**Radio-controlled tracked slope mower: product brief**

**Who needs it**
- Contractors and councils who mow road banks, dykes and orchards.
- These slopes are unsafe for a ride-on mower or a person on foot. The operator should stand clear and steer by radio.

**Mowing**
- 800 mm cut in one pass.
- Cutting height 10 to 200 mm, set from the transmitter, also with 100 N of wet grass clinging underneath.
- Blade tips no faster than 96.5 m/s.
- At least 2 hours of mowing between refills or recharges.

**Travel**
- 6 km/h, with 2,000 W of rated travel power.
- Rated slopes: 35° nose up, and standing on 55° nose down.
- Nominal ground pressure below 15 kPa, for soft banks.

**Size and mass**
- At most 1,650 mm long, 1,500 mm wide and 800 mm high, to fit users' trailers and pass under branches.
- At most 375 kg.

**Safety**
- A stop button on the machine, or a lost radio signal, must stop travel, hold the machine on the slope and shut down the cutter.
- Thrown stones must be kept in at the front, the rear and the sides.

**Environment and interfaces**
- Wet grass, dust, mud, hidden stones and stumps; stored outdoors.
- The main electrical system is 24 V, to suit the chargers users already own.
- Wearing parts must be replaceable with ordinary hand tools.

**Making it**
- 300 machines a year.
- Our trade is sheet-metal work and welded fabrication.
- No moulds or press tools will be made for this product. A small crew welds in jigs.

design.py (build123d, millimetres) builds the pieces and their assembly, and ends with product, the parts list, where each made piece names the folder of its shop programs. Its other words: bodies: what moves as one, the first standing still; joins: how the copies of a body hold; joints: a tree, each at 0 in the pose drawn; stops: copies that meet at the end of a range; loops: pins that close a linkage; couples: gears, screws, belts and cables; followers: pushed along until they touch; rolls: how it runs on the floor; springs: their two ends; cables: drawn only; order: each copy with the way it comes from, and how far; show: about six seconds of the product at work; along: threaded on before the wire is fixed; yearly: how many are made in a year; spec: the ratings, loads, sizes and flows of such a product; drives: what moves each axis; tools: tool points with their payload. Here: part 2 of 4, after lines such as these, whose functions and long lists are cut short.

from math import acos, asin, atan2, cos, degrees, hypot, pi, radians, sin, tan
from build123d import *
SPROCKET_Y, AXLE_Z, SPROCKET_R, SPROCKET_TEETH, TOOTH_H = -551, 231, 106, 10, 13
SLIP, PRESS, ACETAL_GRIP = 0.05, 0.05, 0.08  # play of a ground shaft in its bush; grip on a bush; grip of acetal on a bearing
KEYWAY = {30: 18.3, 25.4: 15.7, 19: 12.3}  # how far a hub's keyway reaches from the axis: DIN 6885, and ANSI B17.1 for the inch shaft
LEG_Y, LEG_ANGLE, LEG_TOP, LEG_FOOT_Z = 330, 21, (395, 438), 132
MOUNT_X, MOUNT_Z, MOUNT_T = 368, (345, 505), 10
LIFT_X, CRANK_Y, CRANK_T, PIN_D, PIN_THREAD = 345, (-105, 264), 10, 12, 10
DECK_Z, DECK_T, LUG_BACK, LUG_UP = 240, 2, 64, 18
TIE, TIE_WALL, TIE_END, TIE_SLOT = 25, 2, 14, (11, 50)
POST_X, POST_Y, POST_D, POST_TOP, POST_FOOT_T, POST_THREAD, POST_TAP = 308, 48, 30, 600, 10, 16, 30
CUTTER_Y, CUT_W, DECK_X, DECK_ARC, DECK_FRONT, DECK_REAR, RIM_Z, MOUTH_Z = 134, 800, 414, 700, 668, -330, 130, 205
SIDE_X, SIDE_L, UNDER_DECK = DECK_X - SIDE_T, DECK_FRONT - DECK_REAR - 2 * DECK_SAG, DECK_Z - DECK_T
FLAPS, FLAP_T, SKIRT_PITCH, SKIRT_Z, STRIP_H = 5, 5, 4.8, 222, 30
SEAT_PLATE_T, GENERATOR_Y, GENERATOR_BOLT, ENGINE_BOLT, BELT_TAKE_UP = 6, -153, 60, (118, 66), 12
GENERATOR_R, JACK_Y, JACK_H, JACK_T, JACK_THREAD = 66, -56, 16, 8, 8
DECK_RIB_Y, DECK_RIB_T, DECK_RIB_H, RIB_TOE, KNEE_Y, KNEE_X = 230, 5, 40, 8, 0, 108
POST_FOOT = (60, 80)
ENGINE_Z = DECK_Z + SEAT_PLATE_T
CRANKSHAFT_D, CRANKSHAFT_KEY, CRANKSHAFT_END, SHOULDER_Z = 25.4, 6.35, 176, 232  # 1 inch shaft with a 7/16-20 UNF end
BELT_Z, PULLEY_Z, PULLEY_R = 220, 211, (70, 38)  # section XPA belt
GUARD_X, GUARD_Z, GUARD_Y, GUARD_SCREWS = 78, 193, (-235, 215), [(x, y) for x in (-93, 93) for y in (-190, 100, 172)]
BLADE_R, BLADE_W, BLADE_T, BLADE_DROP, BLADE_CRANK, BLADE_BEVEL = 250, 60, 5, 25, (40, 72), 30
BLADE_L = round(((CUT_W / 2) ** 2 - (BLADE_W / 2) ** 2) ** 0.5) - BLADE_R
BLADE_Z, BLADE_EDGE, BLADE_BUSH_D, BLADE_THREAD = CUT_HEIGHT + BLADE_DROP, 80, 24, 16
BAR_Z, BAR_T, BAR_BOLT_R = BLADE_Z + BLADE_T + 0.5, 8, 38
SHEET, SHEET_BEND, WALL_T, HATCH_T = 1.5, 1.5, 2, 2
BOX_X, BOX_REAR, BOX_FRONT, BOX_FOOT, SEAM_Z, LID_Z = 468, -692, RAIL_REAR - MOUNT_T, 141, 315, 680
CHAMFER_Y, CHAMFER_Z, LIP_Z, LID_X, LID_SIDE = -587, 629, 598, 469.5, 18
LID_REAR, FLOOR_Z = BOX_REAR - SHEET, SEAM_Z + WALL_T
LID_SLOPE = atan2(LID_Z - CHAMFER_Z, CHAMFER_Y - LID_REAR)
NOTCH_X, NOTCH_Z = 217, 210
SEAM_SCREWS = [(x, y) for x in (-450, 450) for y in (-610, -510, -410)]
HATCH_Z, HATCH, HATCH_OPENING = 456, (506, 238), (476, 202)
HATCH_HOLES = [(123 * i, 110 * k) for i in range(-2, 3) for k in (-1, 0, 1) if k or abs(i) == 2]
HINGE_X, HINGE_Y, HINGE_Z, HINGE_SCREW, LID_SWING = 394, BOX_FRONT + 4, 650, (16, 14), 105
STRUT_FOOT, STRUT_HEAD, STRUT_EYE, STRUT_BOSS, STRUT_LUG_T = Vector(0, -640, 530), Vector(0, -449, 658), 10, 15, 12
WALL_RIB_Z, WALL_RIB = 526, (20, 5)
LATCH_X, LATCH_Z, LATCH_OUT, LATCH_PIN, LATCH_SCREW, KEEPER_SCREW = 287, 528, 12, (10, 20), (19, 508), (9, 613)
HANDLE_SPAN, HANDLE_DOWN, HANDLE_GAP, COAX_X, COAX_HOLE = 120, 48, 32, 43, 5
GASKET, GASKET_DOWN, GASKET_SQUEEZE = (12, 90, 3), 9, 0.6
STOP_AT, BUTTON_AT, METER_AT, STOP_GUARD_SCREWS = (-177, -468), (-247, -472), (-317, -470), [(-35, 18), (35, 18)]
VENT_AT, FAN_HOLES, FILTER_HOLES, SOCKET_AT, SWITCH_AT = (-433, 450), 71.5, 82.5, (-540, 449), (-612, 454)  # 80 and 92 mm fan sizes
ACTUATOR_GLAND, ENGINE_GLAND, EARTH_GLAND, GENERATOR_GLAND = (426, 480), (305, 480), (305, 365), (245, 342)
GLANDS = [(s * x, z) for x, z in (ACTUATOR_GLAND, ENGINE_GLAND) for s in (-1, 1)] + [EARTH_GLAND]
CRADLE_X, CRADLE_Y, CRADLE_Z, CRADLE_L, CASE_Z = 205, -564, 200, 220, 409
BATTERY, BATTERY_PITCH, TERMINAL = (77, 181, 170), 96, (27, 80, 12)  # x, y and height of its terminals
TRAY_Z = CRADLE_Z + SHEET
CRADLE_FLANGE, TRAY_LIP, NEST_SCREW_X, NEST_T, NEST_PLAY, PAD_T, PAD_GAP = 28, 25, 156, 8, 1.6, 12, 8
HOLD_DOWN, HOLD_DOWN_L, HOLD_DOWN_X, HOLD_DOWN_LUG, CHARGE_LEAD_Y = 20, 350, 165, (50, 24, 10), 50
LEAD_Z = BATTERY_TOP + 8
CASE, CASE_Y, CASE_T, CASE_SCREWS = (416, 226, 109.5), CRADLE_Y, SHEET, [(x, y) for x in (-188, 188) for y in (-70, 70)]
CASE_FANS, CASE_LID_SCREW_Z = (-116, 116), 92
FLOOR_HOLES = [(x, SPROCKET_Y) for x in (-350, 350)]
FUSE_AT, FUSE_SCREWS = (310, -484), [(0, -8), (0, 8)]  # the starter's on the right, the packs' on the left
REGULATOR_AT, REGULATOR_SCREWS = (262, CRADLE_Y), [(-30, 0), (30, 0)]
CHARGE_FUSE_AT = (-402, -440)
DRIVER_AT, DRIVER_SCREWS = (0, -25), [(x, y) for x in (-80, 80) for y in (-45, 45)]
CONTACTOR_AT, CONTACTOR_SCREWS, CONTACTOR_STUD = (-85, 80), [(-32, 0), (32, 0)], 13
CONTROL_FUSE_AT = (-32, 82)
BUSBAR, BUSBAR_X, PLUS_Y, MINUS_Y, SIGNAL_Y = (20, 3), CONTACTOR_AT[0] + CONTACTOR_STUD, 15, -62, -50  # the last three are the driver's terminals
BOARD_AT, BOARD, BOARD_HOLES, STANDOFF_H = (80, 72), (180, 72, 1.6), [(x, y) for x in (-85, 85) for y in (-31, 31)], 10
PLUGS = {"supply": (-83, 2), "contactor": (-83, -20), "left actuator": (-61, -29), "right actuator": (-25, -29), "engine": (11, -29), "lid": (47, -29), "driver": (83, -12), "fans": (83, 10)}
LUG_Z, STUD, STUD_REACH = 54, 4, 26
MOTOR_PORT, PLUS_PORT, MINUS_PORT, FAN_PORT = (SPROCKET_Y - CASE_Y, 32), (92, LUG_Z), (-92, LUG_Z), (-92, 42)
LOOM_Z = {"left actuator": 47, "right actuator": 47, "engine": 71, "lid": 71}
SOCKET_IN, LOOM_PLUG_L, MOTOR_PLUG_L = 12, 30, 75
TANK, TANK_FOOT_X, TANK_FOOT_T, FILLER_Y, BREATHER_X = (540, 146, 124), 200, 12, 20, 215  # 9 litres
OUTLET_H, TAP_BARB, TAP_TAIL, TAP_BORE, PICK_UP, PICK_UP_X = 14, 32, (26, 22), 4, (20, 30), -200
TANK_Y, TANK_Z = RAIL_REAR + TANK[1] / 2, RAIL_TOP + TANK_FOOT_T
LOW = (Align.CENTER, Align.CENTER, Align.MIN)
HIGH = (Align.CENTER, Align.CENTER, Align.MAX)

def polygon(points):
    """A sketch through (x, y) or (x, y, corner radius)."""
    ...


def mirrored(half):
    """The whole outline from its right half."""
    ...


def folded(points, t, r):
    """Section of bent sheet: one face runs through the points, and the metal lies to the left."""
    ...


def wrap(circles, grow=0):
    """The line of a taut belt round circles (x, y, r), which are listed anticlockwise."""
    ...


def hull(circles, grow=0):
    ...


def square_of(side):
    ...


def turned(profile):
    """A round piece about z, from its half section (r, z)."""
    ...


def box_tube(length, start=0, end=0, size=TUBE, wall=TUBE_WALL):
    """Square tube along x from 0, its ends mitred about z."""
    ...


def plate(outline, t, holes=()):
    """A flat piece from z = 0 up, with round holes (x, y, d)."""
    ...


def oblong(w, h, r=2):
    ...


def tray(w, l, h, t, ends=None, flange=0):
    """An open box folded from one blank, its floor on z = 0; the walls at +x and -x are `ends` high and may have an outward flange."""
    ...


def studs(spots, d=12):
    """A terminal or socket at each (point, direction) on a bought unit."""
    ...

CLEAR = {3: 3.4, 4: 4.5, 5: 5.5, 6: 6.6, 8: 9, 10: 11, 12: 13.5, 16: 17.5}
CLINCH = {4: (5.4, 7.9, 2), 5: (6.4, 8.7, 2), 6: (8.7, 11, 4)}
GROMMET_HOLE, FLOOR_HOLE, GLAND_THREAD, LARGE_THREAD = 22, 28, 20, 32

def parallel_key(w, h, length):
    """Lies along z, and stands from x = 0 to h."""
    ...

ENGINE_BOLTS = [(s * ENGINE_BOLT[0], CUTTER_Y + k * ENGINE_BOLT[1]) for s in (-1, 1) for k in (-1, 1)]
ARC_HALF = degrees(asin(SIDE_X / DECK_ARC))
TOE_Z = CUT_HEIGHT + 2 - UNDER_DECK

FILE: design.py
RIB_END = [(SIDE_X - 66, -DECK_RIB_H, 20), (SIDE_X - RIB_TOE, TOE_Z + 13, 10), (SIDE_X - RIB_TOE, TOE_Z), (SIDE_X, TOE_Z), (SIDE_X, 0)]


def make_deck_rib():
    """Carries the engine's weight out to the front lugs, and ties the side walls together"""
    return plate(polygon(mirrored(RIB_END)), DECK_RIB_T)


def make_deck_knee():
    """Props a side wall behind the cutter's axis"""
    return plate(polygon([(KNEE_X, 0), (KNEE_X, -16), (KNEE_X + 50, -DECK_RIB_H, 20), *RIB_END]), DECK_RIB_T)


def make_deck_stringer():
    """Two run from knee to rib under each post's foot, and hold the post upright"""
    return plate(polygon(mirrored([((DECK_RIB_Y - DECK_RIB_T - KNEE_Y) / 2, -DECK_RIB_H), ((DECK_RIB_Y - DECK_RIB_T - KNEE_Y) / 2, 0)])), DECK_RIB_T)


def rolled(r, t, half_angle, z0, z1, bolts=()):
    """Part of a cylinder of inner radius r about z, its middle toward +y, with holes for the skirt's bolts."""
    with BuildPart() as p:
        revolve(Plane.XZ.rotated((0, 0, 90 - half_angle)) * polygon([(r, z0), (r + t, z0), (r + t, z1), (r, z1)]), Axis.Z, 2 * half_angle)
        for k in bolts:
            with Locations(Rot(0, 0, k * SKIRT_PITCH) * Pos(0, r, SKIRT_Z) * Rot(90, 0, 0)):
                Cylinder(CLEAR[8] / 2, 4 * t, mode=Mode.SUBTRACT)
    return p.part


SKIRT_BOLTS = range(-(3 * FLAPS // 2), 3 * FLAPS // 2 + 1)


def make_front_rim():
    return rolled(DECK_ARC - DECK_T, DECK_T, ARC_HALF, MOUTH_Z, UNDER_DECK, SKIRT_BOLTS)


def make_rear_rim():
    """Carries a curtain like the front one, under which the clippings leave"""
    return make_front_rim()


def make_skirt_flap():
    return rolled(DECK_ARC, FLAP_T, 1.5 * SKIRT_PITCH - 0.1, RIM_Z, SKIRT_Z + STRIP_H / 2, (-1, 0, 1))


def make_skirt_strip():
    return rolled(DECK_ARC + FLAP_T, DECK_T, 1.5 * FLAPS * SKIRT_PITCH - 0.1, SKIRT_Z - STRIP_H / 2, SKIRT_Z + STRIP_H / 2, SKIRT_BOLTS)


def make_deck_lug():
    return plate(polygon(mirrored([(32, -LUG_UP), (10, 16, 14)])), CRANK_T, [(0, 0, PIN_THREAD)])


def make_post_foot():
    return plate(oblong(*POST_FOOT, 8), POST_FOOT_T, [(0, 0, CLEAR[POST_THREAD])])


def make_jack_lug():
    """Its screw pushes the generator back to tension the belt"""
    return plate(polygon(mirrored([(20, -JACK_H), (10, 12, 8)])), JACK_T, [(0, 0, JACK_THREAD)])


def guard(way):
    """What lies ahead of the crankshaft or behind it; each part slides off with the cutter in place."""
    height = UNDER_DECK - GUARD_Z
    with BuildPart() as p:
        with Locations((0, sum(GUARD_Y) / 2 - CUTTER_Y)):
            add(tray(2 * GUARD_X, GUARD_Y[1] - GUARD_Y[0], height - 1, SHEET, height, 26))
        Hole(28)
        with Locations(*[(x, y - CUTTER_Y) for x, y in GUARD_SCREWS]):
            Hole(CLEAR[5] / 2)
        split(bisect_by=Plane((0, way * 0.5, 0), z_dir=(0, way, 0)))
    return p.part


def make_belt_guard():
    return guard(-1)


def make_pulley_guard():
    return guard(1)


def make_cutter_hub():
    """z = 0 lies on the blade bar."""
    bore, length = CRANKSHAFT_D / 2, PULLEY_Z - BAR_Z - BAR_T
    with BuildPart() as p:
        add(turned([(bore + 0.5, 0), (49.5, 0), (50, 0.5), (50, 12), (25, 12), (25, length - 1), (24, length), (bore + 0.5, length), (bore, length - 0.5), (bore, 0.5)]))
        with Locations((0, BAR_BOLT_R), (0, -BAR_BOLT_R)):
            Hole(10 / 2)
        Box(KEYWAY[CRANKSHAFT_D], CRANKSHAFT_KEY, length, align=(Align.MIN, Align.CENTER, Align.MIN), mode=Mode.SUBTRACT)
    return p.part


def make_blade_bar():
    holes = [(0, 0, 11.5)] + [(s * BLADE_R, 0, BLADE_THREAD) for s in (-1, 1)] + [(0, s * BAR_BOLT_R, CLEAR[10]) for s in (-1, 1)]
    return plate(hull([(BLADE_R, 0, 30), (0, 0, 55), (-BLADE_R, 0, 30), (0, -0.01, 55)]), BAR_T, holes)


def make_blade():
    """Swings on its bush, and is cranked down so far that its bolt clears what it cuts; the cutter turns clockwise seen from above."""
    half = BLADE_W / 2
    with BuildPart() as p:
        extrude(Plane.XZ * folded([(-half, 0), (BLADE_CRANK[0], 0), (BLADE_CRANK[1], -BLADE_DROP), (BLADE_L, -BLADE_DROP)], BLADE_T, 13), half, both=True)
        fillet(p.edges().filter_by(Axis.Z).group_by(Axis.X)[0], half - 5)
        Hole(BLADE_BUSH_D / 2)
        back = BLADE_T / tan(radians(BLADE_BEVEL))
        bevel = polygon([(-half, -BLADE_DROP), (back - half, BLADE_T - BLADE_DROP), (-half, BLADE_T - BLADE_DROP)])
        extrude(Plane.YZ.offset(BLADE_EDGE) * bevel, BLADE_L, dir=(1, 0, 0), mode=Mode.SUBTRACT)
    return p.part


def make_blade_bush():
    r, bore, top = BLADE_BUSH_D / 2 - 0.15, 16.5 / 2, BAR_Z - BLADE_Z
    return turned([(bore, -4), (17.5, -4), (18, -3.5), (18, 0), (r, 0), (r, top - 0.3), (r - 0.3, top), (bore, top)])


def pulley(r, bore, key):
    """V pulley; z = 0 is the middle of its groove."""
    foot, top = PULLEY_Z - BELT_Z, SHOULDER_Z - BELT_Z
    with BuildPart() as p:
        add(turned([(bore / 2, foot), (r, foot), (r, -6.5), (r - 10, -3.2), (r - 14, -1.9), (r - 14, 1.9), (r - 10, 3.2), (r, 6.5), (r, 9), (22, 9), (22, top), (bore / 2, top)]))
        Box(KEYWAY[bore], key, 60, align=(Align.MIN, Align.CENTER, Align.CENTER), mode=Mode.SUBTRACT)
    return p.part


def make_belt():
    run = wrap([(0, CUTTER_Y, PULLEY_R[0]), (0, GENERATOR_Y, PULLEY_R[1])])
    start, way = run.position_at(0), run.tangent_at(0)
    with BuildPart() as p:
        sweep(Plane(start, (way.Y, -way.X, 0), -way) * polygon([(0, -6.5), (0, 6.5), (-10, 3.2), (-10, -3.2)]), run)
    return p.part


# The engine's parts stand on z = 0 about the crankshaft, with the cylinder toward +y.
SHROUD = [(195, 150, 335, 122), (240, 149, 332, 120), (280, 140, 312, 108), (297, 130, 285, 95), (304, 120, 255, 80)]  # z, radius, nose, half width
STARTER_AT, DIPSTICK_AT, OIL_CAP_AT, BARREL_Z = (162, 62), (154, -52), (-168, -30), 110
EARTH_STUD, ENGINE_PLUG, SOLENOID, FUEL_INLET, GENERATOR_PLUG = (125, -10, 70), (-125, 10, 70), (203, 37, 120), (-146, 234, 80), (84, 0, 80)


def shroud_section(z, r, nose, half, wall=0):
    return Plane.XY.offset(z) * hull([(0, 0, r), (half - 55, nose - 55, 55), (55 - half, nose - 55, 55)], -wall)

def make_engine_block():
    with BuildPart() as p:
        Cylinder(146, 20, align=LOW)
        loft([Plane.XY.offset(z) * oblong(w, w + 10, 70) for z, w in ((20, 236), (70, 250), (150, 244), (186, 220))])
        with Locations((0, 0, 186)):
            Cylinder(147, 9, align=LOW)
        barrel = Plane.XZ * Pos(0, BARREL_Z)
        extrude(barrel * Pos(0, 0, -100) * oblong(112, 108, 40), 160, dir=(0, 1, 0))
        for y in range(140, 255, 12):
            extrude(barrel * Pos(0, 0, -y) * oblong(160, 146, 24), 4, dir=(0, 1, 0))
        extrude(barrel * Pos(0, -6, -258) * oblong(186, 134, 20), 36, dir=(0, 1, 0))
        extrude(barrel * Pos(0, -8, -294) * oblong(156, 100, 26), 26, dir=(0, 1, 0), taper=14)
        with Locations(barrel * Pos(0, -8, -320)):
            with GridLocations(1, 16, 1, 4):
                Box(96, 5, 4)  # ribs of the valve cover
        with Locations(barrel * Pos(0, -8, -297)):
            with GridLocations(160, 96, 2, 2):
                Cylinder(5, 6)  # and its screws
        for x, y in (DIPSTICK_AT, OIL_CAP_AT):
            extrude(Plane.XY.offset(100) * hull([(0.6 * x, 0.6 * y, 20), (x, y, 15)]), 26, dir=(0, 0, 1))
        extrude(Plane.XY.offset(176) * hull([(90, 35, 45), (*STARTER_AT, 40)]), 19, dir=(0, 0, 1))
        add(studs([(EARTH_STUD, (1, 0, 0)), (ENGINE_PLUG, (-1, 0, 0))], 14))
        add(turned([(0, -1), (17.6, -1), (17.6, 40), (80, 40), (80, 160), (17.6, 160), (17.6, 200), (0, 200)]), mode=Mode.SUBTRACT)
        with Locations(*[(x, y - CUTTER_Y) for x, y in ENGINE_BOLTS]):
            Cylinder(10 / 2, 20, align=LOW, mode=Mode.SUBTRACT)
    return p.part


CRANK_KEY = (CRANKSHAFT_KEY, CRANKSHAFT_KEY, 50)  # square key and seat to ANSI B17.1
CRANK_KEY_AT = (CRANKSHAFT_D / 2 - 3.6, 0, (SHOULDER_Z + CRANKSHAFT_END) / 2)


def make_crankshaft():
    """With its webs, flywheel and fan."""
    end, shoulder, r = CRANKSHAFT_END - ENGINE_Z, SHOULDER_Z - ENGINE_Z, CRANKSHAFT_D / 2 - 0.01
    with BuildPart() as p:
        add(turned([(0, end + 36), (5.555, end + 36), (5.555, end), (r - 1, end), (r, end + 1), (r, shoulder), (17.5, shoulder), (17.5, 40.1), (70, 40.1), (70, 85), (17.5, 85), (17.5, 115), (70, 115), (70, 159.9), (17.5, 159.9), (17.5, 202), (100, 202), (100, 245), (0, 245)]))
        with Locations((0, 0, 245)):
            with PolarLocations(78, 12):
                Box(40, 3, 36, align=LOW)
        with Locations(Pos(CRANK_KEY_AT) * Pos(0, 0, -ENGINE_Z)):
            add(parallel_key(*CRANK_KEY), mode=Mode.SUBTRACT)
    return p.part


def make_engine_shroud():
    foot, top = SHROUD[0][0], SHROUD[-1][0]
    with BuildPart() as p:
        loft([shroud_section(*row) for row in SHROUD])
        with Locations((0, 0, top - 12)):
            Cylinder(116, 24, align=LOW)
        with Locations(STARTER_AT):
            add(turned([(0, foot), (40, foot), (38, 255, 20), (16, 278, 10), (0, 278)]))
        loft([shroud_section(foot, *SHROUD[0][1:], 8), shroud_section(286, *SHROUD[3][1:], 8)], mode=Mode.SUBTRACT)
        with Locations((0, 0, 280)):
            Cylinder(100, 50, align=LOW, mode=Mode.SUBTRACT)
    return p.part


def make_fan_screen():
    with BuildPart() as p:
        add(turned([(101, 316), (108, 316), (108, 338, 4), (101, 338)]))
        with BuildSketch(Plane.XY.offset(334)):
            for r in range(98, 20, -13):
                Circle(r - 5)
                Circle(r - 11, mode=Mode.SUBTRACT)
            Circle(18)
            with PolarLocations(58, 16):
                Rectangle(90, 4)
        extrude(amount=4)
    return p.part


def make_starter():
    with BuildPart() as p:
        with Locations(STARTER_AT):
            add(turned([(0, 72), (33, 72, 6), (33, 150), (36, 150), (36, 176), (0, 176)]))
        with Locations(Plane(SOLENOID, z_dir=(0, 1, 0))):
            Cylinder(14, 50, align=LOW)
    return p.part


def make_dipstick():
    return turned([(0, 126), (9, 126), (9, 276), (15, 276), (15, 300, 5), (0, 300)])


def make_oil_filler():
    return turned([(0, 126), (12, 126), (12, 272), (20, 272), (20, 276), (24, 276), (24, 296, 5), (0, 296)])


def make_muffler():
    """In its wire guard, on the exhaust port."""
    with BuildPart() as p:
        with Locations((152, 272, 92)):
            Box(86, 112, 126)
        fillet(p.edges(), 20)
        with Locations(Plane.YZ * Pos(276, BARREL_Z, 93)):
            Cylinder(15, 24, align=LOW)
        for z in (32, 62, 92, 122, 152):
            with BuildSketch(Plane.XY.offset(z)):
                with Locations((152, 272)):
                    RectangleRounded(108, 134, 24)
                    RectangleRounded(102, 128, 21, mode=Mode.SUBTRACT)
            extrude(amount=3)
        with Locations((132, 272, 93.5), (172, 272, 93.5)):
            Box(3, 133, 123)
    return p.part


def make_carburettor():
    with BuildPart() as p:
        with Locations(Plane.YZ * Pos(276, BARREL_Z, -93)):
            Cylinder(20, 88, align=HIGH)
        with Locations((-146, 276, 0)):
            add(turned([(0, 44), (6, 44), (6, 52), (25, 52, 8), (25, 132), (0, 132)]))
        with Locations(Plane(FUEL_INLET, z_dir=(0, 1, 0))):
            Cylinder(4, 22, align=LOW)
    return p.part


def make_intake_elbow():
    """Leads from the air cleaner under the shroud to the carburettor"""
    points = [(-181, 276, BARREL_Z), (-203, 276, BARREL_Z), (-203, 276, 160), (-103, 225, 160), (-103, 225, SHROUD[0][0])]
    with BuildPart() as p:
        with BuildLine() as path:
            FilletPolyline(*points, radius=20)
        with BuildSketch(Plane(points[0], z_dir=(-1, 0, 0))):
            Circle(17)
            Circle(14, mode=Mode.SUBTRACT)
        sweep(path=path.line)
    return p.part


def make_generator():
    with BuildPart() as p:
        add(plate(oblong(146, 146, 13), 10, [(x, y, CLEAR[8]) for x, y in square_of(2 * GENERATOR_BOLT)]))
        add(turned([(0, 10), (GENERATOR_R, 10), (GENERATOR_R, 96), (72, 96), (72, 116, 8), (0, 116)]))
        with Locations((0, 0, 24)):
            with PolarLocations(68, 20, 9):
                Box(8, 4, 72, align=LOW)
        with Locations(Plane(GENERATOR_PLUG, z_dir=(-1, 0, 0))):
            Cylinder(13, 24, align=LOW)
        add(turned([(0, -1), (12.6, -1), (12.6, 20), (42, 20), (42, 90), (12.6, 90), (12.6, 108), (0, 108)]), mode=Mode.SUBTRACT)
    return p.part


GENERATOR_KEY, GENERATOR_KEY_AT = (6, 6, 16), (6, 0, (SHOULDER_Z + PULLEY_Z) / 2)


def make_generator_rotor():
    end, shoulder = PULLEY_Z + 1 - ENGINE_Z, SHOULDER_Z - ENGINE_Z
    with BuildPart() as p:
        add(turned([(0, end + 20), (4, end + 20), (4, end), (9, end), (9.49, end + 0.5), (9.49, shoulder), (12.5, shoulder), (12.5, 20.1), (41, 20.1), (41, 89.9), (12.5, 89.9), (12.5, 106), (0, 106)]))
        with Locations(Pos(GENERATOR_KEY_AT) * Pos(0, 0, -ENGINE_Z)):
            add(parallel_key(*GENERATOR_KEY), mode=Mode.SUBTRACT)
    return p.part


# ================================================================ Rear box
def box_walls(x, rear, z0, z1):
    """Rear wall and both sides, folded from one blank."""
    with BuildPart() as p:
        extrude(Plane.XY.offset(z0) * folded([(-x, BOX_FRONT), (-x, rear), (x, rear), (x, BOX_FRONT)], SHEET, SHEET_BEND), z1 - z0, dir=(0, 0, 1))
    return p.part


def make_lower_box():
    """Guards the track motors; open below and in front."""
    x, rear, zone = BOX_X + SHEET, LID_REAR, SHEET + SHEET_BEND
    with BuildPart() as p:
        add(box_walls(x, rear, BOX_FOOT, SEAM_Z - zone))
        extrude(Plane.YZ * folded([(rear + 15, SEAM_Z), (rear, SEAM_Z), (rear, SEAM_Z - 10)], SHEET, SHEET_BEND), x - 40, both=True)
        side = folded([(x, SEAM_Z - 10), (x, SEAM_Z), (x - 32, SEAM_Z)], SHEET, SHEET_BEND)
        for section in (side, side.mirror(Plane.YZ)):
            extrude(Plane.XZ.offset(-BOX_FRONT) * section, BOX_FRONT - rear - 36, dir=(0, -1, 0))
        notch = [(110, BOX_FOOT - 5), (110, BOX_FOOT), (74, BOX_FOOT, 22), (46, NOTCH_Z, 22)]
        for s in (-1, 1):
            extrude(Plane.XZ.offset(-rear) * Pos(s * NOTCH_X, 0) * polygon(mirrored(notch)), 2 * SHEET, both=True, mode=Mode.SUBTRACT)
        with BuildSketch(Plane.YZ):
            with Locations((SPROCKET_Y, AXLE_Z - 100)):
                SlotCenterToCenter(200, 118, rotation=90)
        extrude(amount=2 * x, both=True, mode=Mode.SUBTRACT)
        with Locations(*SEAM_SCREWS):
            Hole(CLINCH[6][0] / 2)
    return p.part


def ring_grille():
    with BuildSketch() as s:
        for r in (39, 27, 15):
            Circle(r)
            Circle(r - 6, mode=Mode.SUBTRACT)
        with PolarLocations(0, 2, 0, 180):
            Rectangle(90, 5, mode=Mode.SUBTRACT)
        Circle(4)
        with Locations(*square_of(FAN_HOLES)):
            Circle(CLEAR[4] / 2)
    return s.sketch


def make_upper_box():
    under, drop = LID_Z - SHEET, (SHEET + GASKET[2] - GASKET_SQUEEZE) / cos(LID_SLOPE)
    corner, ridge = BOX_REAR + SHEET + SHEET_BEND, CHAMFER_Y + (drop - SHEET) / tan(LID_SLOPE)
    slope = lambda y: CHAMFER_Z - drop + (y - LID_REAR) * tan(LID_SLOPE)
    side = [(LID_REAR, SEAM_Z), (BOX_FRONT, SEAM_Z), (BOX_FRONT, HINGE_Z - 2), (BOX_FRONT - 5, HINGE_Z - 2), (BOX_FRONT - 5, under, 6), (ridge, under, 20),
            (corner + 1, slope(corner + 1), 3), (corner + 1, LIP_Z - 2), (LID_REAR, LIP_Z - 2)]
    with BuildPart() as p:
        add(box_walls(BOX_X, BOX_REAR, SEAM_Z, LID_Z))
        extrude(Plane.YZ * polygon(side), 2 * BOX_X, both=True, mode=Mode.INTERSECT)
        with BuildSketch(Plane.XZ.offset(-BOX_REAR)):
            with Locations((0, HATCH_Z)):
                RectangleRounded(*HATCH, 6)
            with Locations((-242, LIP_Z - 8)):
                Rectangle(20, 16)
            with Locations(*[(s * LATCH_X + k * LATCH_SCREW[0], LATCH_SCREW[1]) for s in (-1, 1) for k in (-1, 1)]):
                Circle(CLINCH[4][0] / 2)
        extrude(amount=SHEET, both=True, mode=Mode.SUBTRACT)
        extrude(Plane.YZ.offset(BOX_X) * Pos(*VENT_AT) * ring_grille(), SHEET, both=True, mode=Mode.SUBTRACT)
        with BuildSketch(Plane.YZ.offset(-BOX_X)):
            with Locations(VENT_AT):
                Circle(42)
                with Locations(*square_of(FILTER_HOLES)):
                    Circle(CLEAR[4] / 2)
            with Locations(SOCKET_AT):
                Rectangle(22, 18)
                with Locations((-19, 0), (19, 0)):
                    Circle(CLEAR[4] / 2)
            with Locations(SWITCH_AT):
                Circle(22.5 / 2)
        extrude(amount=SHEET, both=True, mode=Mode.SUBTRACT)
    return p.part


HINGE_HOLES = [s * HINGE_X + k * HINGE_SCREW[0] for s in (-1, 1) for k in (-1, 1)]


def make_front_wall():
    holes = [(s * MOUNT_X, z, CLEAR[10]) for s in (-1, 1) for z in MOUNT_Z] + [(x, z, GLAND_THREAD + 0.5) for x, z in GLANDS]
    holes += [(*GENERATOR_GLAND, LARGE_THREAD + 0.5)] + [(x, HINGE_Z - HINGE_SCREW[1], CLINCH[5][0]) for x in HINGE_HOLES]
    return plate(polygon(mirrored([(BOX_X - SHEET, SEAM_Z), (BOX_X - SHEET, HINGE_Z - 2)])), WALL_T, holes)


def make_wall_rib():
    """Carries the pull of the upper mounting bolts out to the side walls"""
    return plate(oblong(2 * (BOX_X - SHEET), WALL_RIB[0]), WALL_RIB[1])


FLOOR_UNITS = [("Fuse", (s * FUSE_AT[0], FUSE_AT[1]), FUSE_SCREWS) for s in (1, -1)] + [("Regulator", REGULATOR_AT, REGULATOR_SCREWS), ("Blade fuse", CHARGE_FUSE_AT, FUSE_SCREWS)]


def make_box_floor():
    """The battery cradle hangs through it"""
    x = BOX_X - SHEET
    with BuildSketch() as outline:
        add(polygon(mirrored([(x, BOX_REAR + SHEET, 4), (x, BOX_FRONT - WALL_T)])))
        with Locations((0, CRADLE_Y)):
            Rectangle(2 * CRADLE_X + 0.4, CRADLE_L + 2 * SHEET + 0.4, mode=Mode.SUBTRACT)
    holes = [(x, y, CLEAR[6]) for x, y in SEAM_SCREWS] + [(x, y, FLOOR_HOLE) for x, y in FLOOR_HOLES]
    return plate(outline.sketch, WALL_T, holes + [(spot[0] + x, spot[1] + y, CLEAR[4]) for _, spot, spots in FLOOR_UNITS for x, y in spots])


def make_hatch_frame():
    """Lies behind the rear wall's opening, with twelve clinch nuts for the hatch cover."""
    with BuildSketch() as outline:
        RectangleRounded(HATCH[0] + 16, HATCH[1] + 12, 6)
        RectangleRounded(*HATCH_OPENING, 2, mode=Mode.SUBTRACT)
    return plate(outline.sketch, HATCH_T, [(x, z, CLINCH[5][0]) for x, z in HATCH_HOLES])


def make_hatch_cover():
    """Lies flush in the rear wall on twelve M5 screws."""
    return plate(oblong(HATCH[0] - 2, HATCH[1] - 2, 5), SHEET, [(x, z, CLEAR[5]) for x, z in HATCH_HOLES])


LID_LINE = [(BOX_FRONT, HINGE_Z + 2), (BOX_FRONT, LID_Z), (CHAMFER_Y, LID_Z), (LID_REAR, CHAMFER_Z), (LID_REAR, LIP_Z)]
HANDLE_SEAT = Plane((0, CHAMFER_Y - HANDLE_DOWN * cos(LID_SLOPE), LID_Z - HANDLE_DOWN * sin(LID_SLOPE)), (1, 0, 0), (0, -sin(LID_SLOPE), cos(LID_SLOPE)))
METER = (70, 40)


def make_lid():
    with BuildPart() as p:
        extrude(Plane.YZ * folded(LID_LINE, SHEET, SHEET_BEND), LID_X, both=True)
        with BuildSketch(Plane.XY.offset(LID_Z)):
            with Locations(STOP_AT, BUTTON_AT):
                Circle(22.5 / 2)  # 22 mm control buttons
            with Locations(*[(STOP_AT[0] + x, STOP_AT[1] + y) for x, y in STOP_GUARD_SCREWS]):
                Circle(CLEAR[5] / 2)
            with Locations(METER_AT):
                Rectangle(*METER)
        with BuildSketch(HANDLE_SEAT):
            with Locations((-HANDLE_SPAN / 2, 0), (HANDLE_SPAN / 2, 0)):
                Circle(CLEAR[6] / 2)
            with Locations((COAX_X, 0)):
                Circle(COAX_HOLE / 2)
        with BuildSketch(Plane.XZ.offset(-LID_REAR)):
            with Locations(*[(s * LATCH_X + k * KEEPER_SCREW[0], KEEPER_SCREW[1]) for s in (-1, 1) for k in (-1, 1)]):
                Circle(CLEAR[5] / 2)
        with BuildSketch(Plane.XZ.offset(-BOX_FRONT)):
            with Locations(*[(x, HINGE_Z + HINGE_SCREW[1]) for x in HINGE_HOLES]):
                Circle(CLEAR[5] / 2)
        extrude(amount=SHEET + 1, both=True, mode=Mode.SUBTRACT)
    return p.part


def make_lid_cheek():
    r, low = SHEET + SHEET_BEND, LID_Z - LID_SIDE
    top = [(BOX_FRONT, low), *[(y, z, r) for y, z in LID_LINE[1:4]], LID_LINE[4]]
    return plate(polygon(top + [(LID_REAR + 12, LIP_Z), (LID_REAR + 12, CHAMFER_Z - 14, 3), (CHAMFER_Y + 4, low, 10)]), SHEET)


def make_lid_gasket():
    """Squeezed on a side wall's edge, it keeps a latch pulled past its centre"""
    return plate(oblong(*GASKET[:2]), GASKET[2])


def make_strut_lug():
    """Hangs from the lid and takes the head of a gas strut"""
    top = LID_Z - SHEET - STRUT_HEAD.Z
    return plate(polygon(mirrored([(8, -10, 7), (22, top)])), STRUT_LUG_T, [(0, 0, 6)])


def make_strut_boss():
    """Stands on the side wall and takes the foot of a gas strut"""
    return turned([(3, 0), (13, 0), (13, STRUT_BOSS - 1), (12, STRUT_BOSS), (3, STRUT_BOSS)])


STOP_GUARD_H = 20


def make_stop_guard():
    """Shields the mushroom button from branches on three sides."""
    with BuildSketch() as outline:
        add(polygon(mirrored([(46, -18, 6), (46, 36, 8)])))
        with Locations((0, -20)):
            SlotCenterToCenter(40, 54, rotation=90, mode=Mode.SUBTRACT)
    return plate(outline.sketch, STOP_GUARD_H, [(x, y, 5) for x, y in STOP_GUARD_SCREWS])


CRADLE_HOLES = [s * y for s in (-1, 1) for y in (TERMINAL[1], CHARGE_LEAD_Y)]


def make_cradle_side():
    """Its upper flange carries the controller case, and the battery tray hangs from the lower one; z = 0 lies on the tray."""
    x, h = CRADLE_X, CASE_Z - TRAY_Z
    with BuildPart() as p:
        extrude(Plane.XZ * folded([(x - CRADLE_FLANGE, 0), (x, 0), (x, h), (x - CRADLE_FLANGE, h)], SHEET, SHEET_BEND), CRADLE_L / 2, both=True)
        for d, z in ((5, h), (6, SHEET)):
            with Locations(*[(x, y, z) for x, y in CASE_SCREWS if x > 0]):
                Hole(CLINCH[d][0] / 2, 2 * SHEET)
        with Locations(*[Plane.YZ * Pos(y, LEAD_Z - TRAY_Z) for y in CRADLE_HOLES]):
            Hole(GROMMET_HOLE / 2)
    return p.part


def make_cradle_end():
    return plate(polygon(mirrored([(CRADLE_X, 0, SHEET + SHEET_BEND), (CRADLE_X, FLOOR_Z - TRAY_Z)])), SHEET)


def make_battery_tray():
    """Closes the cradle below, and stays in place when the batteries are lifted out"""
    half = CRADLE_L / 2 + 2 * SHEET + SHEET_BEND + 0.5
    with BuildPart() as p:
        extrude(Plane.YZ * folded([(-half, TRAY_LIP), (-half, 0), (half, 0), (half, TRAY_LIP)], SHEET, SHEET_BEND), CRADLE_X, both=True)
        with Locations(*CASE_SCREWS):
            Hole(CLEAR[6] / 2)
        with Locations((-NEST_SCREW_X, 0), (NEST_SCREW_X, 0)):
            Hole(CLINCH[6][0] / 2)
    return p.part


def make_hold_down():
    """Two screws draw its pad down on the batteries; it lifts out between the cradle's flanges"""
    with BuildPart() as p:
        add(box_tube(HOLD_DOWN_L, size=HOLD_DOWN, wall=TIE_WALL))
        with Locations(*[(HOLD_DOWN_L / 2 + s * HOLD_DOWN_X, 0) for s in (-1, 1)]):
            Hole(CLEAR[6] / 2)
    return p.part


def make_hold_down_lug():
    """Stands out from a cradle side; its origin is under the screw"""
    (length, w, t), root = HOLD_DOWN_LUG, CRADLE_X - SHEET - HOLD_DOWN_X
    return plate(polygon([(root, -w / 2), (root, w / 2), (root - length, w / 2, 8), (root - length, -w / 2, 8)]), t, [(0, 0, 6)])


def make_battery_pad():
    """Foam that is squeezed to two thirds"""
    return plate(oblong(2 * BATTERY_PITCH + BATTERY[0], HOLD_DOWN), PAD_T)


def make_battery_nest():
    """Locates the three batteries on their tray"""
    with BuildSketch() as outline:
        RectangleRounded(2 * NEST_SCREW_X + 24, BATTERY[1] + 24, 10)
        with GridLocations(BATTERY_PITCH, 1, 3, 1):
            RectangleRounded(BATTERY[0] + NEST_PLAY, BATTERY[1] + NEST_PLAY, 3, mode=Mode.SUBTRACT)
    return plate(outline.sketch, NEST_T, [(s * NEST_SCREW_X, 0, CLEAR[6]) for s in (-1, 1)])


def make_battery():
    """Its cover is stepped in, and sunk round each terminal."""
    w, l, h = BATTERY
    with BuildPart() as p:
        extrude(oblong(w, l, 4), h - 16)
        extrude(Plane.XY.offset(h - 16) * oblong(w - 3, l - 3, 3), 16)
        chamfer(p.edges().group_by(Axis.Z)[-1], 1.5)
        with Locations((TERMINAL[0], TERMINAL[1], h - 4), (TERMINAL[0], -TERMINAL[1], h - 4)):
            Box(30, 30, 4, align=LOW, mode=Mode.SUBTRACT)
            Box(12, 12, 5, align=LOW)
            Cylinder(4, TERMINAL[2] + 4, align=LOW)
    return p.part


CASE_UNITS = [("Motor driver", DRIVER_AT, DRIVER_SCREWS), ("Contactor", CONTACTOR_AT, CONTACTOR_SCREWS), ("Blade fuse", CONTROL_FUSE_AT, FUSE_SCREWS)]
# Every lead ends on a socket or a post in the case's walls, so that the case lifts off the batteries: piece, thread, place and the way it faces
CASE_PORTS = [("Motor socket", LARGE_THREAD, Vector(s * CASE[0] / 2, *MOTOR_PORT), Vector(s, 0, 0)) for s in (-1, 1)]
CASE_PORTS += [("Power post", GLAND_THREAD, Vector(-CASE[0] / 2, *port), Vector(-1, 0, 0)) for port in (PLUS_PORT, MINUS_PORT)]
CASE_PORTS += [("Loom socket", GLAND_THREAD, Vector(BOARD_AT[0] + PLUGS[name][0], CASE[1] / 2, z), Vector(0, 1, 0)) for name, z in LOOM_Z.items()]
CASE_PORTS += [("Loom socket", GLAND_THREAD, Vector(CASE[0] / 2, *FAN_PORT), Vector(1, 0, 0))]


def make_controller_case():
    w, l, h = CASE
    with BuildPart() as p:
        add(tray(w, l, h, CASE_T, h - CASE_T))
        floor = [(x, y, CLEAR[5]) for x, y in CASE_SCREWS] + [(BOARD_AT[0] + x, BOARD_AT[1] + y, 4.2) for x, y in BOARD_HOLES]
        for x, y, d in floor + [(at[0] + x, at[1] + y, CLEAR[4]) for _, at, spots in CASE_UNITS for x, y in spots]:
            with Locations((x, y)):
                Hole(d / 2)
        for _, d, spot, way in CASE_PORTS:
            with Locations(Plane(spot, z_dir=way)):
                Hole((d + 0.5) / 2, 2 * CASE_T)
        with Locations(Plane.YZ * Pos(0, CASE_LID_SCREW_Z)):
            Hole(CLINCH[4][0] / 2)
    return p.part


CASE_LID = (CASE[0] + 2 * CASE_T + 0.6, CASE[1] + 2 * CASE_T + 3)


def make_case_lid():
    """Drawn lips up; two fans hang under its grilles, one blowing in and one out."""
    with BuildPart() as p:
        add(tray(*CASE_LID, 11, CASE_T, 28))
        for x in CASE_FANS:
            extrude(Pos(x, 0) * ring_grille(), CASE_T, both=True, mode=Mode.SUBTRACT)
        with Locations(Plane.YZ * Pos(0, CASE[2] + CASE_T - CASE_LID_SCREW_Z)):
            Hole(CLEAR[4] / 2)
    return p.part


def make_busbar():
    """Joins the contactor to the driver"""
    (w, t), span = BUSBAR, CONTACTOR_AT[1] - PLUS_Y
    return plate(polygon(mirrored([(w / 2, -w / 2), (w / 2, span + w / 2)])), t, [(0, y, CLEAR[8]) for y in (0, span)])


def make_relay_board():
    """The bare board"""
    return plate(oblong(*BOARD[:2], 3), BOARD[2], [(x, y, 3.2) for x, y in BOARD_HOLES])


# ---- Fuel tank, 9 litres: two folded halves, seam welded
FILLER_D, OUTLET_D = 48, 10
TANK_STRIP, TANK_STRIP_Z = (480, 12, 3), 60  # ends short of the tank's ends, so that fuel runs past it


def make_tank_shell():
    """Floor, front and back."""
    w, l, h = TANK
    with BuildPart() as p:
        extrude(Plane.YZ * folded([(-l / 2, h - SHEET), (-l / 2, 0), (l / 2, 0), (l / 2, h - SHEET)], SHEET, SHEET_BEND), w / 2 - SHEET, both=True)
        extrude(Plane.XZ * polygon(mirrored([(w, -1), (w / 2 - SHEET, -1), (w / 2 - SHEET, h - SHEET, SHEET_BEND)])), l, both=True, mode=Mode.INTERSECT)

        with Locations((0, FILLER_Y)):
            Hole(OUTLET_D / 2 + 1)
    return p.part


def make_tank_strip():
    """Stands on edge inside the tank's front and stiffens it"""
    return plate(oblong(*TANK_STRIP[:2]), TANK_STRIP[2])


def make_tank_top():
    """Top and both ends."""
    w, l, h = TANK
    with BuildPart() as p:
        extrude(Plane.XZ * folded([(w / 2, 0), (w / 2, h), (-w / 2, h), (-w / 2, 0)], SHEET, SHEET_BEND), l / 2, both=True)
        fillet(p.edges().filter_by(Axis.X).group_by(Axis.Z)[0], SHEET + SHEET_BEND)
        with Locations((0, FILLER_Y)):
            Hole(FILLER_D / 2 - 4)
        with Locations((BREATHER_X, FILLER_Y)):
            Hole(OUTLET_D / 2 + 1)
    return p.part


def make_filler_neck():
    r = FILLER_D / 2
    return turned([(r - 4, 0), (r - 1.5, 0), (r - 1.5, 8), (r, 9.5), (r, 21), (r - 1, 22), (r - 4, 22)])


def make_tank_outlet():
    """One under the floor takes the tap, and one under the top the breather"""
    return turned([(OUTLET_D / 2, 0), (12.5, 0), (13, 0.5), (13, OUTLET_H - 0.5), (12.5, OUTLET_H), (OUTLET_D / 2, OUTLET_H)])


def make_tank_foot():
    return plate(oblong(40, TANK[1] - 16, 5), TANK_FOOT_T, [(0, -LEG_Y - TANK_Y, 10)])


def make_fuel_cap():
    """Locking cap with its key."""
    with BuildPart() as p:
        add(turned([(FILLER_D / 2, 10), (31, 10), (31, 24, 4), (12, 30), (0, 30), (0, 22), (FILLER_D / 2, 22)]))
        with Locations((0, 0, 29)):
            Box(8, 2, 16, align=LOW)
        with Locations(Plane.XZ * Pos(0, 52)):
            Cylinder(11, 3)
    return p.part


def make_fuel_tap():
    """Its thread points to +z and ends in a barb for the pick-up's hose; its tail points to +y."""
    with BuildPart() as p:
        add(turned([(0, TAP_BARB), (3, TAP_BARB), (3, 10), (OUTLET_D / 2, 10), (OUTLET_D / 2, 0), (9, 0), (9, -34, 3), (0, -34)]))
        with Locations(Plane.XZ * Pos(0, -TAP_TAIL[1])):
            Cylinder(4, TAP_TAIL[0], align=HIGH)
        with Locations((12, 0, -14)):
            Box(10, 5, 22)
        with Locations(Plane.ZX.offset(TAP_TAIL[0]) * Pos(-TAP_TAIL[1], 0)):
            Hole(TAP_BORE / 2, TAP_TAIL[0] + TAP_BORE / 2)
        with Locations((0, 0, TAP_BARB)):
            Hole(TAP_BORE / 2, TAP_BARB + TAP_TAIL[1])
    return p.part


def make_pick_up():
    """Hangs on a limp hose and rolls with the fuel to whichever end of the tank is lower"""
    d, length = PICK_UP
    return turned([(0, 0), (3, 0), (3, 6), (d / 2, 6, 2), (d / 2, length, 4), (0, length)])


def make_breather():
    """Lets air in and no fuel out, also when it lies under the fuel; its mouth points to -x."""
    with BuildPart() as p:
        add(hexagon(14, 6))
        add(turned([(0, -12), (OUTLET_D / 2, -12), (OUTLET_D / 2, 6), (6, 6), (6, 18, 3), (0, 18)]))
        with Locations(Plane.YZ * Pos(0, 11)):
            Cylinder(4, 28, align=HIGH)
    return p.part

# ================================================================ Bought fittings and electrics
def hinge_leaf(way):
    """About its pin along x, on a wall at y = -4; way 1 is the lid's leaf and -1 the box's."""
    knuckles = [(0, 19.6)] if way > 0 else [(-17.5, 15), (17.5, 15)]
    with BuildPart() as p:
        with Locations((0, -3, way * 14)):
            Box(50, 2, 19)
        for x, length in knuckles:
            with Locations((x, 0, 0)):
                Cylinder(4, length, rotation=(0, 90, 0))
            with Locations((x, -3, way * 2.5)):
                Box(length, 2, 5)
        Cylinder(2.05 if way > 0 else 2, 50, rotation=(0, 90, 0), mode=Mode.SUBTRACT if way > 0 else Mode.ADD)
        with Locations(*[Plane.XZ * Pos(s * HINGE_SCREW[0], way * HINGE_SCREW[1]) for s in (-1, 1)]):
            Hole(CLEAR[5] / 2)
    return p.part


# The gas strut's parts lie along z from its foot, as they stand with the lid shut; their pins run along x.
HINGE = Vector(0, HINGE_Y, HINGE_Z)
STRUT_L = (STRUT_HEAD - STRUT_FOOT).length
STRUT_STROKE = (HINGE + (STRUT_HEAD - HINGE).rotate(Axis.X, -LID_SWING) - STRUT_FOOT).length - STRUT_L
STRUT_TUBE_END, STRUT_GLAND = 24, 14


def strut_eye(z):
    with BuildPart() as p:
        with Locations(Plane.YZ * Pos(0, z)):
            Cylinder(7.5, STRUT_EYE - 0.4)
            Hole(8.1 / 2)
    return p.part


def make_strut_tube():
    with BuildPart() as p:
        inside = STRUT_TUBE_END + STRUT_GLAND
        add(turned([(3.05, STRUT_TUBE_END), (7.5, STRUT_TUBE_END, 2), (7.5, STRUT_L - 18, 2), (4, STRUT_L - 18), (4, STRUT_L - 6), (0, STRUT_L - 6), (0, STRUT_L - 22), (6.5, STRUT_L - 22), (6.5, inside), (3.05, inside)]))
        add(strut_eye(STRUT_L))
    return p.part


def make_strut_rod():
    """Its piston lands on the tube's gland when the lid is open."""
    piston = STRUT_TUBE_END + STRUT_GLAND + STRUT_STROKE
    with BuildPart() as p:
        add(turned([(0, 6), (4, 6), (4, 16), (3, 16), (3, piston), (6.45, piston), (6.45, piston + 8), (0, piston + 8)]))
        add(strut_eye(0))
    return p.part


# The latch's parts lie on a wall at y = 0, with the lever's pivot at z = 0.
LOOP_TOP = LIP_Z - LATCH_Z


def make_latch_base():
    low = LATCH_SCREW[1] - LATCH_Z
    with BuildPart() as p:
        extrude(Plane.XZ * polygon(mirrored([(24, low - 8, 4), (24, low + 8, 4), (14, low + 8), (14, 7)])), 1.5, dir=(0, -1, 0))
        for x in (-14, 12):
            extrude(Plane.YZ.offset(x) * polygon([(-1, -12), (-1, 7), (-LATCH_OUT - 5, 7, 5), (-LATCH_OUT - 5, -6, 4)]), 2, dir=(1, 0, 0))
        with Locations(Plane.YZ * Pos(-LATCH_OUT, 0)):
            Hole(2.05)
        with Locations(*[Plane.XZ * Pos(s * LATCH_SCREW[0], low) for s in (-1, 1)]):
            Hole(CLEAR[4] / 2)
    return p.part


def make_latch_lever():
    with BuildPart() as p:
        for s in (-1, 1):
            extrude(Plane.YZ.offset(s * 9.8) * hull([(-LATCH_OUT, 0, 5.5), (-9.5, -38, 8)]), 2, dir=(s, 0, 0))
            with Locations(Plane.YZ * Pos(-LATCH_OUT, 0, s * 13)):
                Cylinder(2, 5)
            with Locations((s * 10, -15, -50)):
                Box(3, 3, 20)
        with Locations((0, -16, -36)):
            Box(22, 2, 14)
        with Locations((0, -15, -59)):
            Box(23, 3, 3)
        with Locations(Plane.YZ * Pos(-LATCH_PIN[0], -LATCH_PIN[1])):
            Hole(2.55)
    return p.part


def make_latch_loop():
    """Threaded stem with a triangular eye."""
    out, down = LATCH_PIN
    with BuildPart() as p:
        with BuildLine(Plane.XZ.offset(out)) as eye:
            FilletPolyline((0, 22), (18, LOOP_TOP), (-18, LOOP_TOP), radius=4, close=True)
        with BuildSketch(Plane(eye.line @ 0, z_dir=eye.line % 0)):
            Circle(2)
        sweep(path=eye.line)
        with Locations((0, -out, -down)):
            Cylinder(2.3, down + 31, align=LOW)
            Cylinder(2.5, 23, rotation=(0, 90, 0))
            Cylinder(4, 19.2, rotation=(0, 90, 0))
    return p.part


def make_latch_keeper():
    out, z, screw = LATCH_PIN[0], LOOP_TOP, KEEPER_SCREW[1] - LATCH_Z
    with BuildPart() as p:
        extrude(Plane.XZ.offset(SHEET) * polygon(mirrored([(8, z - 4), (8, z + 4), (17, z + 6, 3), (17, screw + 8, 7)])), 2, dir=(0, -1, 0))
        extrude(Plane.YZ * polygon([(-SHEET - 1, z - 4), (-SHEET - 1, z - 2), (-out - 2.2, z - 2, 1.9), (-out - 2.2, z + 2), (-out - 4.2, z + 2), (-out - 4.2, z - 4, 3.9)]), 8, both=True)
        with Locations(*[Plane.XZ * Pos(s * KEEPER_SCREW[0], screw) for s in (-1, 1)]):
            Hole(CLEAR[5] / 2)
    return p.part


def make_handle():
    half = HANDLE_SPAN / 2
    with BuildPart() as p:
        extrude(Plane.XZ * polygon(mirrored([(half + 14, 0), (half + 14, 10), (half - 6, 41, 4)])), 13, both=True)
        extrude(Plane.XZ * polygon(mirrored([(half - 11, -1), (half - 17, HANDLE_GAP, 6)])), 14, both=True, mode=Mode.SUBTRACT)
        with Locations((-half - 2, 0, 7), (half + 2, 0, 7)):
            Box(19, 18, 40, align=LOW, mode=Mode.SUBTRACT)
        with Locations((-half, 0), (half, 0)):
            Hole(CLEAR[6] / 2)
    return p.part


def panel_control(head, barrel):
    """A 22 mm panel unit: its head stands on z = 0, its threaded barrel and contacts hang below."""
    return turned([(0, -barrel), (9, -barrel), (9, -16), (11, -16), (11, 0), *head])


def make_stop_button():
    return panel_control([(15, 0), (15, 7), (9, 7), (9, 11), (21, 11), (21, 20, 3), (10, 23.5), (0, 24)], 46)


def make_start_button():
    return panel_control([(15, 0), (15, 4), (14, 4), (14, 13, 2), (0, 13)], 36)


def make_main_switch():
    with BuildPart() as p:
        add(panel_control([(23, 0), (22, 14, 4), (0, 14)], 50))
        extrude(Plane.XY.offset(14) * oblong(12, 40, 5), 10, taper=8)
    return p.part


def make_voltmeter():
    w, l = METER
    with BuildPart() as p:
        extrude(oblong(w + 6, l + 6), 2.5)
        extrude(oblong(w - 0.4, l - 0.4, 1), -20)
        extrude(Plane.XY.offset(2) * oblong(w - 12, l - 12, 1), 1, mode=Mode.SUBTRACT)
        for s in (-1, 1):
            extrude(Plane.XZ * polygon([(s * (w / 2 - 1), -SHEET), (s * (w / 2 + 0.5), -SHEET), (s * (w / 2 - 1), -12)]), 4, both=True)
    return p.part


def make_charge_socket():
    with BuildPart() as p:
        add(plate(oblong(50, 24, 8), 3, [(-19, 0, CLEAR[4]), (19, 0, CLEAR[4])]))
        extrude(oblong(26, 22, 3), 8)
        extrude(oblong(21.4, 17.4), -22)
    return p.part


def make_air_filter():
    with BuildPart() as p:
        add(plate(oblong(96, 96, 6), 6, [(x, y, CLEAR[4]) for x, y in square_of(FILTER_HOLES)]))
        with GridLocations(1, 6, 1, 13):
            Box(72, 3.5, 20, mode=Mode.SUBTRACT)
    return p.part


def make_fan():
    """80 mm fan, lying on z = 0."""
    with BuildPart() as p:
        add(plate(oblong(80, 80, 4), 25, [(0, 0, 76), *[(x, y, CLEAR[4]) for x, y in square_of(FAN_HOLES)]]))
        Cylinder(15, 24, align=LOW)
        with Locations((0, 0, 23)):
            with PolarLocations(0, 2, 45, 180):
                Box(78, 4, 2)
        with PolarLocations(25, 7):
            with Locations(Pos(0, 0, 11) * Rot(40, 0, 0)):
                Box(23, 18, 1.2)
    return p.part


DRIVER, REGULATOR, CONTACTOR_R, FUSE, BLADE_FUSE, RECEIVER, ANTENNA = (180, 110), (84, 124, 54), 25, (40, 28, 50), (14, 30, 24), (46, 30, 14), (48, 15, 1)
UNIT_H, BOSS_H, STUD_H, FUSE_STUD_Z, FUSE_TAP_X, BLADE_TAB = 46, 2, 13, 40, 10, 10  # driver and contactor are of one height, for the busbar
DRIVER_STUDS = [(BUSBAR_X - DRIVER_AT[0], y - DRIVER_AT[1]) for y in (PLUS_Y, MINUS_Y)]
CONTACTOR_STUDS = [(-CONTACTOR_STUD, 0), (CONTACTOR_STUD, 0)]
REGULATOR_STUD_X, REGULATOR_LINK_X = 13, -22


def power_studs(spots, z):
    """M8 studs that face up, for ring lugs or a busbar."""
    return [Pos(x, y, z) * turned([(0, 0), (8, 0), (8, BOSS_H), (4, BOSS_H), (4, BOSS_H + STUD_H), (0, BOSS_H + STUD_H)]) for x, y in spots]


def tapped_unit(outline, height, screws, terminals):
    with BuildPart() as p:
        extrude(outline, height)
        add(terminals)
        with Locations(*screws):
            Cylinder(4 / 2, 8, align=LOW, mode=Mode.SUBTRACT)
    return p.part


def make_motor_driver():
    """Two channels, in a finned case; a motor lead leaves each end."""
    (w, l), z = DRIVER, MOTOR_PORT[1] - CASE_T
    terminals = studs([((s * w / 2, MOTOR_PORT[0] - DRIVER_AT[1], z), (s, 0, 0)) for s in (-1, 1)], 24) + studs([((w / 2, SIGNAL_Y - DRIVER_AT[1], z), (1, 0, 0))])
    with BuildPart() as p:
        add(tapped_unit(oblong(w, l, 4), UNIT_H, DRIVER_SCREWS, terminals + power_studs(DRIVER_STUDS, UNIT_H)))
        with Locations((20, 0, UNIT_H)):
            with GridLocations(1, 10, 1, 10):
                Box(130, 4, 12, align=LOW)
    return p.part


def make_regulator():
    """The generator's lead comes in at the front; on top stand plus, minus and the socket of the packs' link."""
    w, l, h = REGULATOR
    terminals = studs([((GENERATOR_GLAND[0] - REGULATOR_AT[0], l / 2, GENERATOR_GLAND[1] - FLOOR_Z), (0, 1, 0))], 26)
    with BuildPart() as p:
        add(tapped_unit(oblong(w, l, 4), h, REGULATOR_SCREWS, terminals + power_studs([(REGULATOR_STUD_X, s * CHARGE_LEAD_Y) for s in (-1, 1)], h)))
        with Locations((REGULATOR_LINK_X, CHARGE_LEAD_Y, h)):
            Box(10, 12, 15, align=LOW)
        with Locations((0, 0, h)):
            with GridLocations(1, 10, 1, 7):
                Box(w, 6, 20, align=HIGH, mode=Mode.SUBTRACT)
    return p.part


def make_contactor():
    with BuildPart() as p:
        add(tapped_unit(oblong(76, 34, 6), 10, CONTACTOR_SCREWS, [turned([(0, 0), (CONTACTOR_R, 0), (CONTACTOR_R, UNIT_H, 2), (0, UNIT_H)])]))
        add(power_studs(CONTACTOR_STUDS, UNIT_H))
    return p.part


def make_fuse():
    """Its load side, toward +x, has a second terminal on top."""
    w, l, h = FUSE
    return tapped_unit(oblong(w, l, 3), h, FUSE_SCREWS, studs([((s * w / 2, 0, FUSE_STUD_Z), (s, 0, 0)) for s in (-1, 1)] + [((FUSE_TAP_X, 0, h), (0, 0, 1))], 14))


def make_blade_fuse():
    w, l, h = BLADE_FUSE
    return tapped_unit(oblong(w, l), h, FUSE_SCREWS, studs([((0, s * BLADE_TAB, h), (0, 0, 1)) for s in (-1, 1)], 6))


def make_power_post():
    """An insulated M8 stud through a wall at z = 0, with its nuts."""
    r = GLAND_THREAD / 2
    with BuildPart() as p:
        add(turned([(0, -STUD_REACH), (4, -STUD_REACH), (4, -10), (r, -10), (r, 0), (r + 4, 0), (r + 3, 8), (4, 8), (4, STUD_REACH), (0, STUD_REACH)]))
        with Locations((0, 0, -20), (0, 0, 8), (0, 0, 17)):
            add(hexagon(13, 6.8))
    return p.part


def panel_socket(d):
    """Stands on a wall at z = 0; its plug's ring screws onto the nose."""
    return turned([(0, -SOCKET_IN), (d / 2, -SOCKET_IN), (d / 2, 0), (d / 2 + 3, 0), (d / 2 + 3, 3), (d / 2, 3), (d / 2, 11), (0, 11)])


def cable_plug(d, length):
    r, ring_end = d / 2, 0.3 * length + 7
    return turned([(0, 11), (r, 11), (r, 4), (r + 3, 4), (r + 3, ring_end, 1), (r - 1, ring_end), (r - 1, 0.8 * length), (r - 4, length), (0, length)])


def make_receiver():
    return plate(oblong(*RECEIVER[:2], 3), RECEIVER[2])


def make_antenna():
    """Lies under the bridge of the plastic handle, above the steel and open to all sides"""
    return plate(oblong(*ANTENNA[:2]), ANTENNA[2])


def grommet(t, hole, bore, lip=2.5):
    """For a wall from z = -t to 0."""
    r, a = hole / 2, bore / 2
    return turned([(a, -t - lip), (r + lip / 2, -t - lip, 0.8 * lip), (r + lip / 2, -t), (r, -t), (r, 0), (r + lip, 0), (r + lip, lip, 0.8 * lip), (a, lip)])


def cable_gland(d, bore):
    r = d / 2
    with BuildPart() as p:
        add(turned([(bore / 2, -10), (r, -10), (r, 9), (r + 2, 9), (r + 2, r + 14, 5), (bore / 2, r + 14)]))
        with BuildSketch():
            RegularPolygon(r + 2, 6, major_radius=False)
            Circle(bore / 2, mode=Mode.SUBTRACT)
        extrude(amount=5)
    return p.part


# ================================================================ Standard parts
HEXAGON = {4: (7, 2.8, 3.2, 5), 5: (8, 3.5, 4.7, 6.2), 6: (10, 4, 5.2, 7), 8: (13, 5.3, 6.8, 9.2), 10: (16, 6.4, 8.4, 11.4), 12: (18, 7.5, 10.8, 14.4), 16: (24, 10, 14.8, 19.6)}  # flats, head, nut, lock nut
SOCKET = {3: (5.5, 2.5), 4: (7, 3), 5: (8.5, 4), 6: (10, 5), 8: (13, 6), 10: (16, 8), 12: (18, 10)}  # head, key
BUTTON = {4: (7.6, 2.2, 2.5), 5: (9.5, 2.75, 3), 6: (10.5, 3.3, 4)}  # head, its height, key
SHOULDER_SCREW = {8: (6, 11, 13, 5.5), 12: (10, 16, 18, 9)}  # ISO 7379: thread, its length, head, its height


def hexagon(flats, height):
    corner = flats / 3**0.5
    with BuildPart() as p:
        with BuildSketch():
            RegularPolygon(corner, 6)
        extrude(amount=height)
        add(turned([(0, 0), (corner + 1, 0), (corner + 1, height - 0.58 * (corner + 1.1 - flats / 2)), (flats / 2 - 0.1, height), (0, height)]), mode=Mode.INTERSECT)
    return p.part


def shank(d, length):
    tip = min(0.12 * d, 0.6)
    return [(0, -length), (d / 2 - tip, -length), (d / 2, tip - length), (d / 2, 0)]


def keyed(profile, key, depth):
    with BuildPart() as p:
        add(turned(profile))
        with BuildSketch(Plane.XY.offset(profile[-1][1])):
            RegularPolygon(key / 2, 6, major_radius=False)
        extrude(amount=-depth, mode=Mode.SUBTRACT)
    return p.part


def hex_bolt(d, length, head=None):
    with BuildPart() as p:
        add(hexagon(*(head or HEXAGON[d][:2])))
        add(turned([*shank(d, length), (0, 0)]))
    return p.part


def socket_screw(d, length):
    r, key = SOCKET[d][0] / 2, SOCKET[d][1]
    return keyed([*shank(d, length), (r, 0), (r, 0.9 * d), (r - 0.1 * d, d), (0, d)], key, 0.55 * d)


def button_screw(d, length):
    head, h, key = BUTTON[d]
    return keyed([*shank(d, length), (head / 2, 0), (head / 2, 0.15 * h), (0.42 * head, 0.55 * h), (0.24 * head, h), (0, h)], key, 0.6 * h)


def shoulder_screw(d, length):
    (size, thread, head, h), r = SHOULDER_SCREW[d], d / 2 - 0.02
    return keyed([(x, z - length) for x, z in shank(size, thread)] + [(r, -length), (r, 0), (head / 2, 0), (head / 2, h - 1), (head / 2 - 1, h), (0, h)], d / 2, 0.55 * h)


def set_screw(d, length):
    return keyed([*shank(d, length), (0, 0)], d / 2, d / 2)


def carriage_bolt(d, length):
    """DIN 603: its square neck holds it in a slot."""
    with BuildPart() as p:
        add(turned([*shank(d, length), (1.25 * d, 0), (1.25 * d, 0.15 * d), (0.9 * d, 0.4 * d), (0.4 * d, 0.57 * d), (0, 0.6 * d)]))
        Box(d + 0.4, d + 0.4, 5, align=HIGH)
    return p.part


def nut(d, flats=None, height=None):
    with BuildPart() as p:
        add(hexagon(flats or HEXAGON[d][0], height or HEXAGON[d][2]))
        Hole(d / 2)
    return p.part


def lock_nut(d):
    flats, _, body, height = HEXAGON[d]
    with BuildPart() as p:
        add(hexagon(flats, body))
        add(turned([(0, body), (0.47 * flats, body), (0.4 * flats, height), (0, height)]))
        Hole(d / 2)
    return p.part


def ring(bore, outside, height):
    return turned([(bore / 2, 0), (outside / 2, 0), (outside / 2, height), (bore / 2, height)])


def clinch_nut(d):
    neck, body, h = CLINCH[d]
    return turned([(d / 2, -0.9), (neck / 2, -0.9), (neck / 2, 0), (body / 2, 0), (body / 2, h), (d / 2, h)])


def flanged_bush(bore, outside, length, flange, t):
    """Its flange stands on z = 0."""
    r = (outside + PRESS) / 2
    return turned([(bore / 2, -length), (r - 0.4, -length), (r, 0.8 - length), (r, 0), (flange / 2, 0), (flange / 2, t), (bore / 2, t)])


def inner_ring(bore, outside, width):
    return ring(bore, round(bore + 0.32 * (outside - bore), 1), width)


def outer_ring(bore, outside, width):
    """With its balls and seals."""
    a, b = round(bore + 0.32 * (outside - bore), 1) / 2 + 0.05, outside / 2
    race = b - 0.13 * (outside - bore)
    return turned([(a, 0.4), (race, 0.4), (race, 0), (b - 0.3, 0), (b, 0.3), (b, width - 0.3), (b - 0.3, width), (race, width), (race, width - 0.4), (a, width - 0.4)])


# ================================================================ Where each copy stands, and the order of assembly
UP, DOWN, AHEAD, BACK, RIGHT = Vector(0, 0, 1), Vector(0, 0, -1), Vector(0, 1, 0), Vector(0, -1, 0), Vector(1, 0, 0)
SIDES = {1: "right", -1: "left"}
WASHER_T = {"Washer M5": 1, "Washer M10": 2, "Washer M12": 2.5, "Washer M16": 3, "Thick washer M8": 4, "Large washer M6": 1.6, "Large washer M10": 2.5, "Large washer M16": 3}
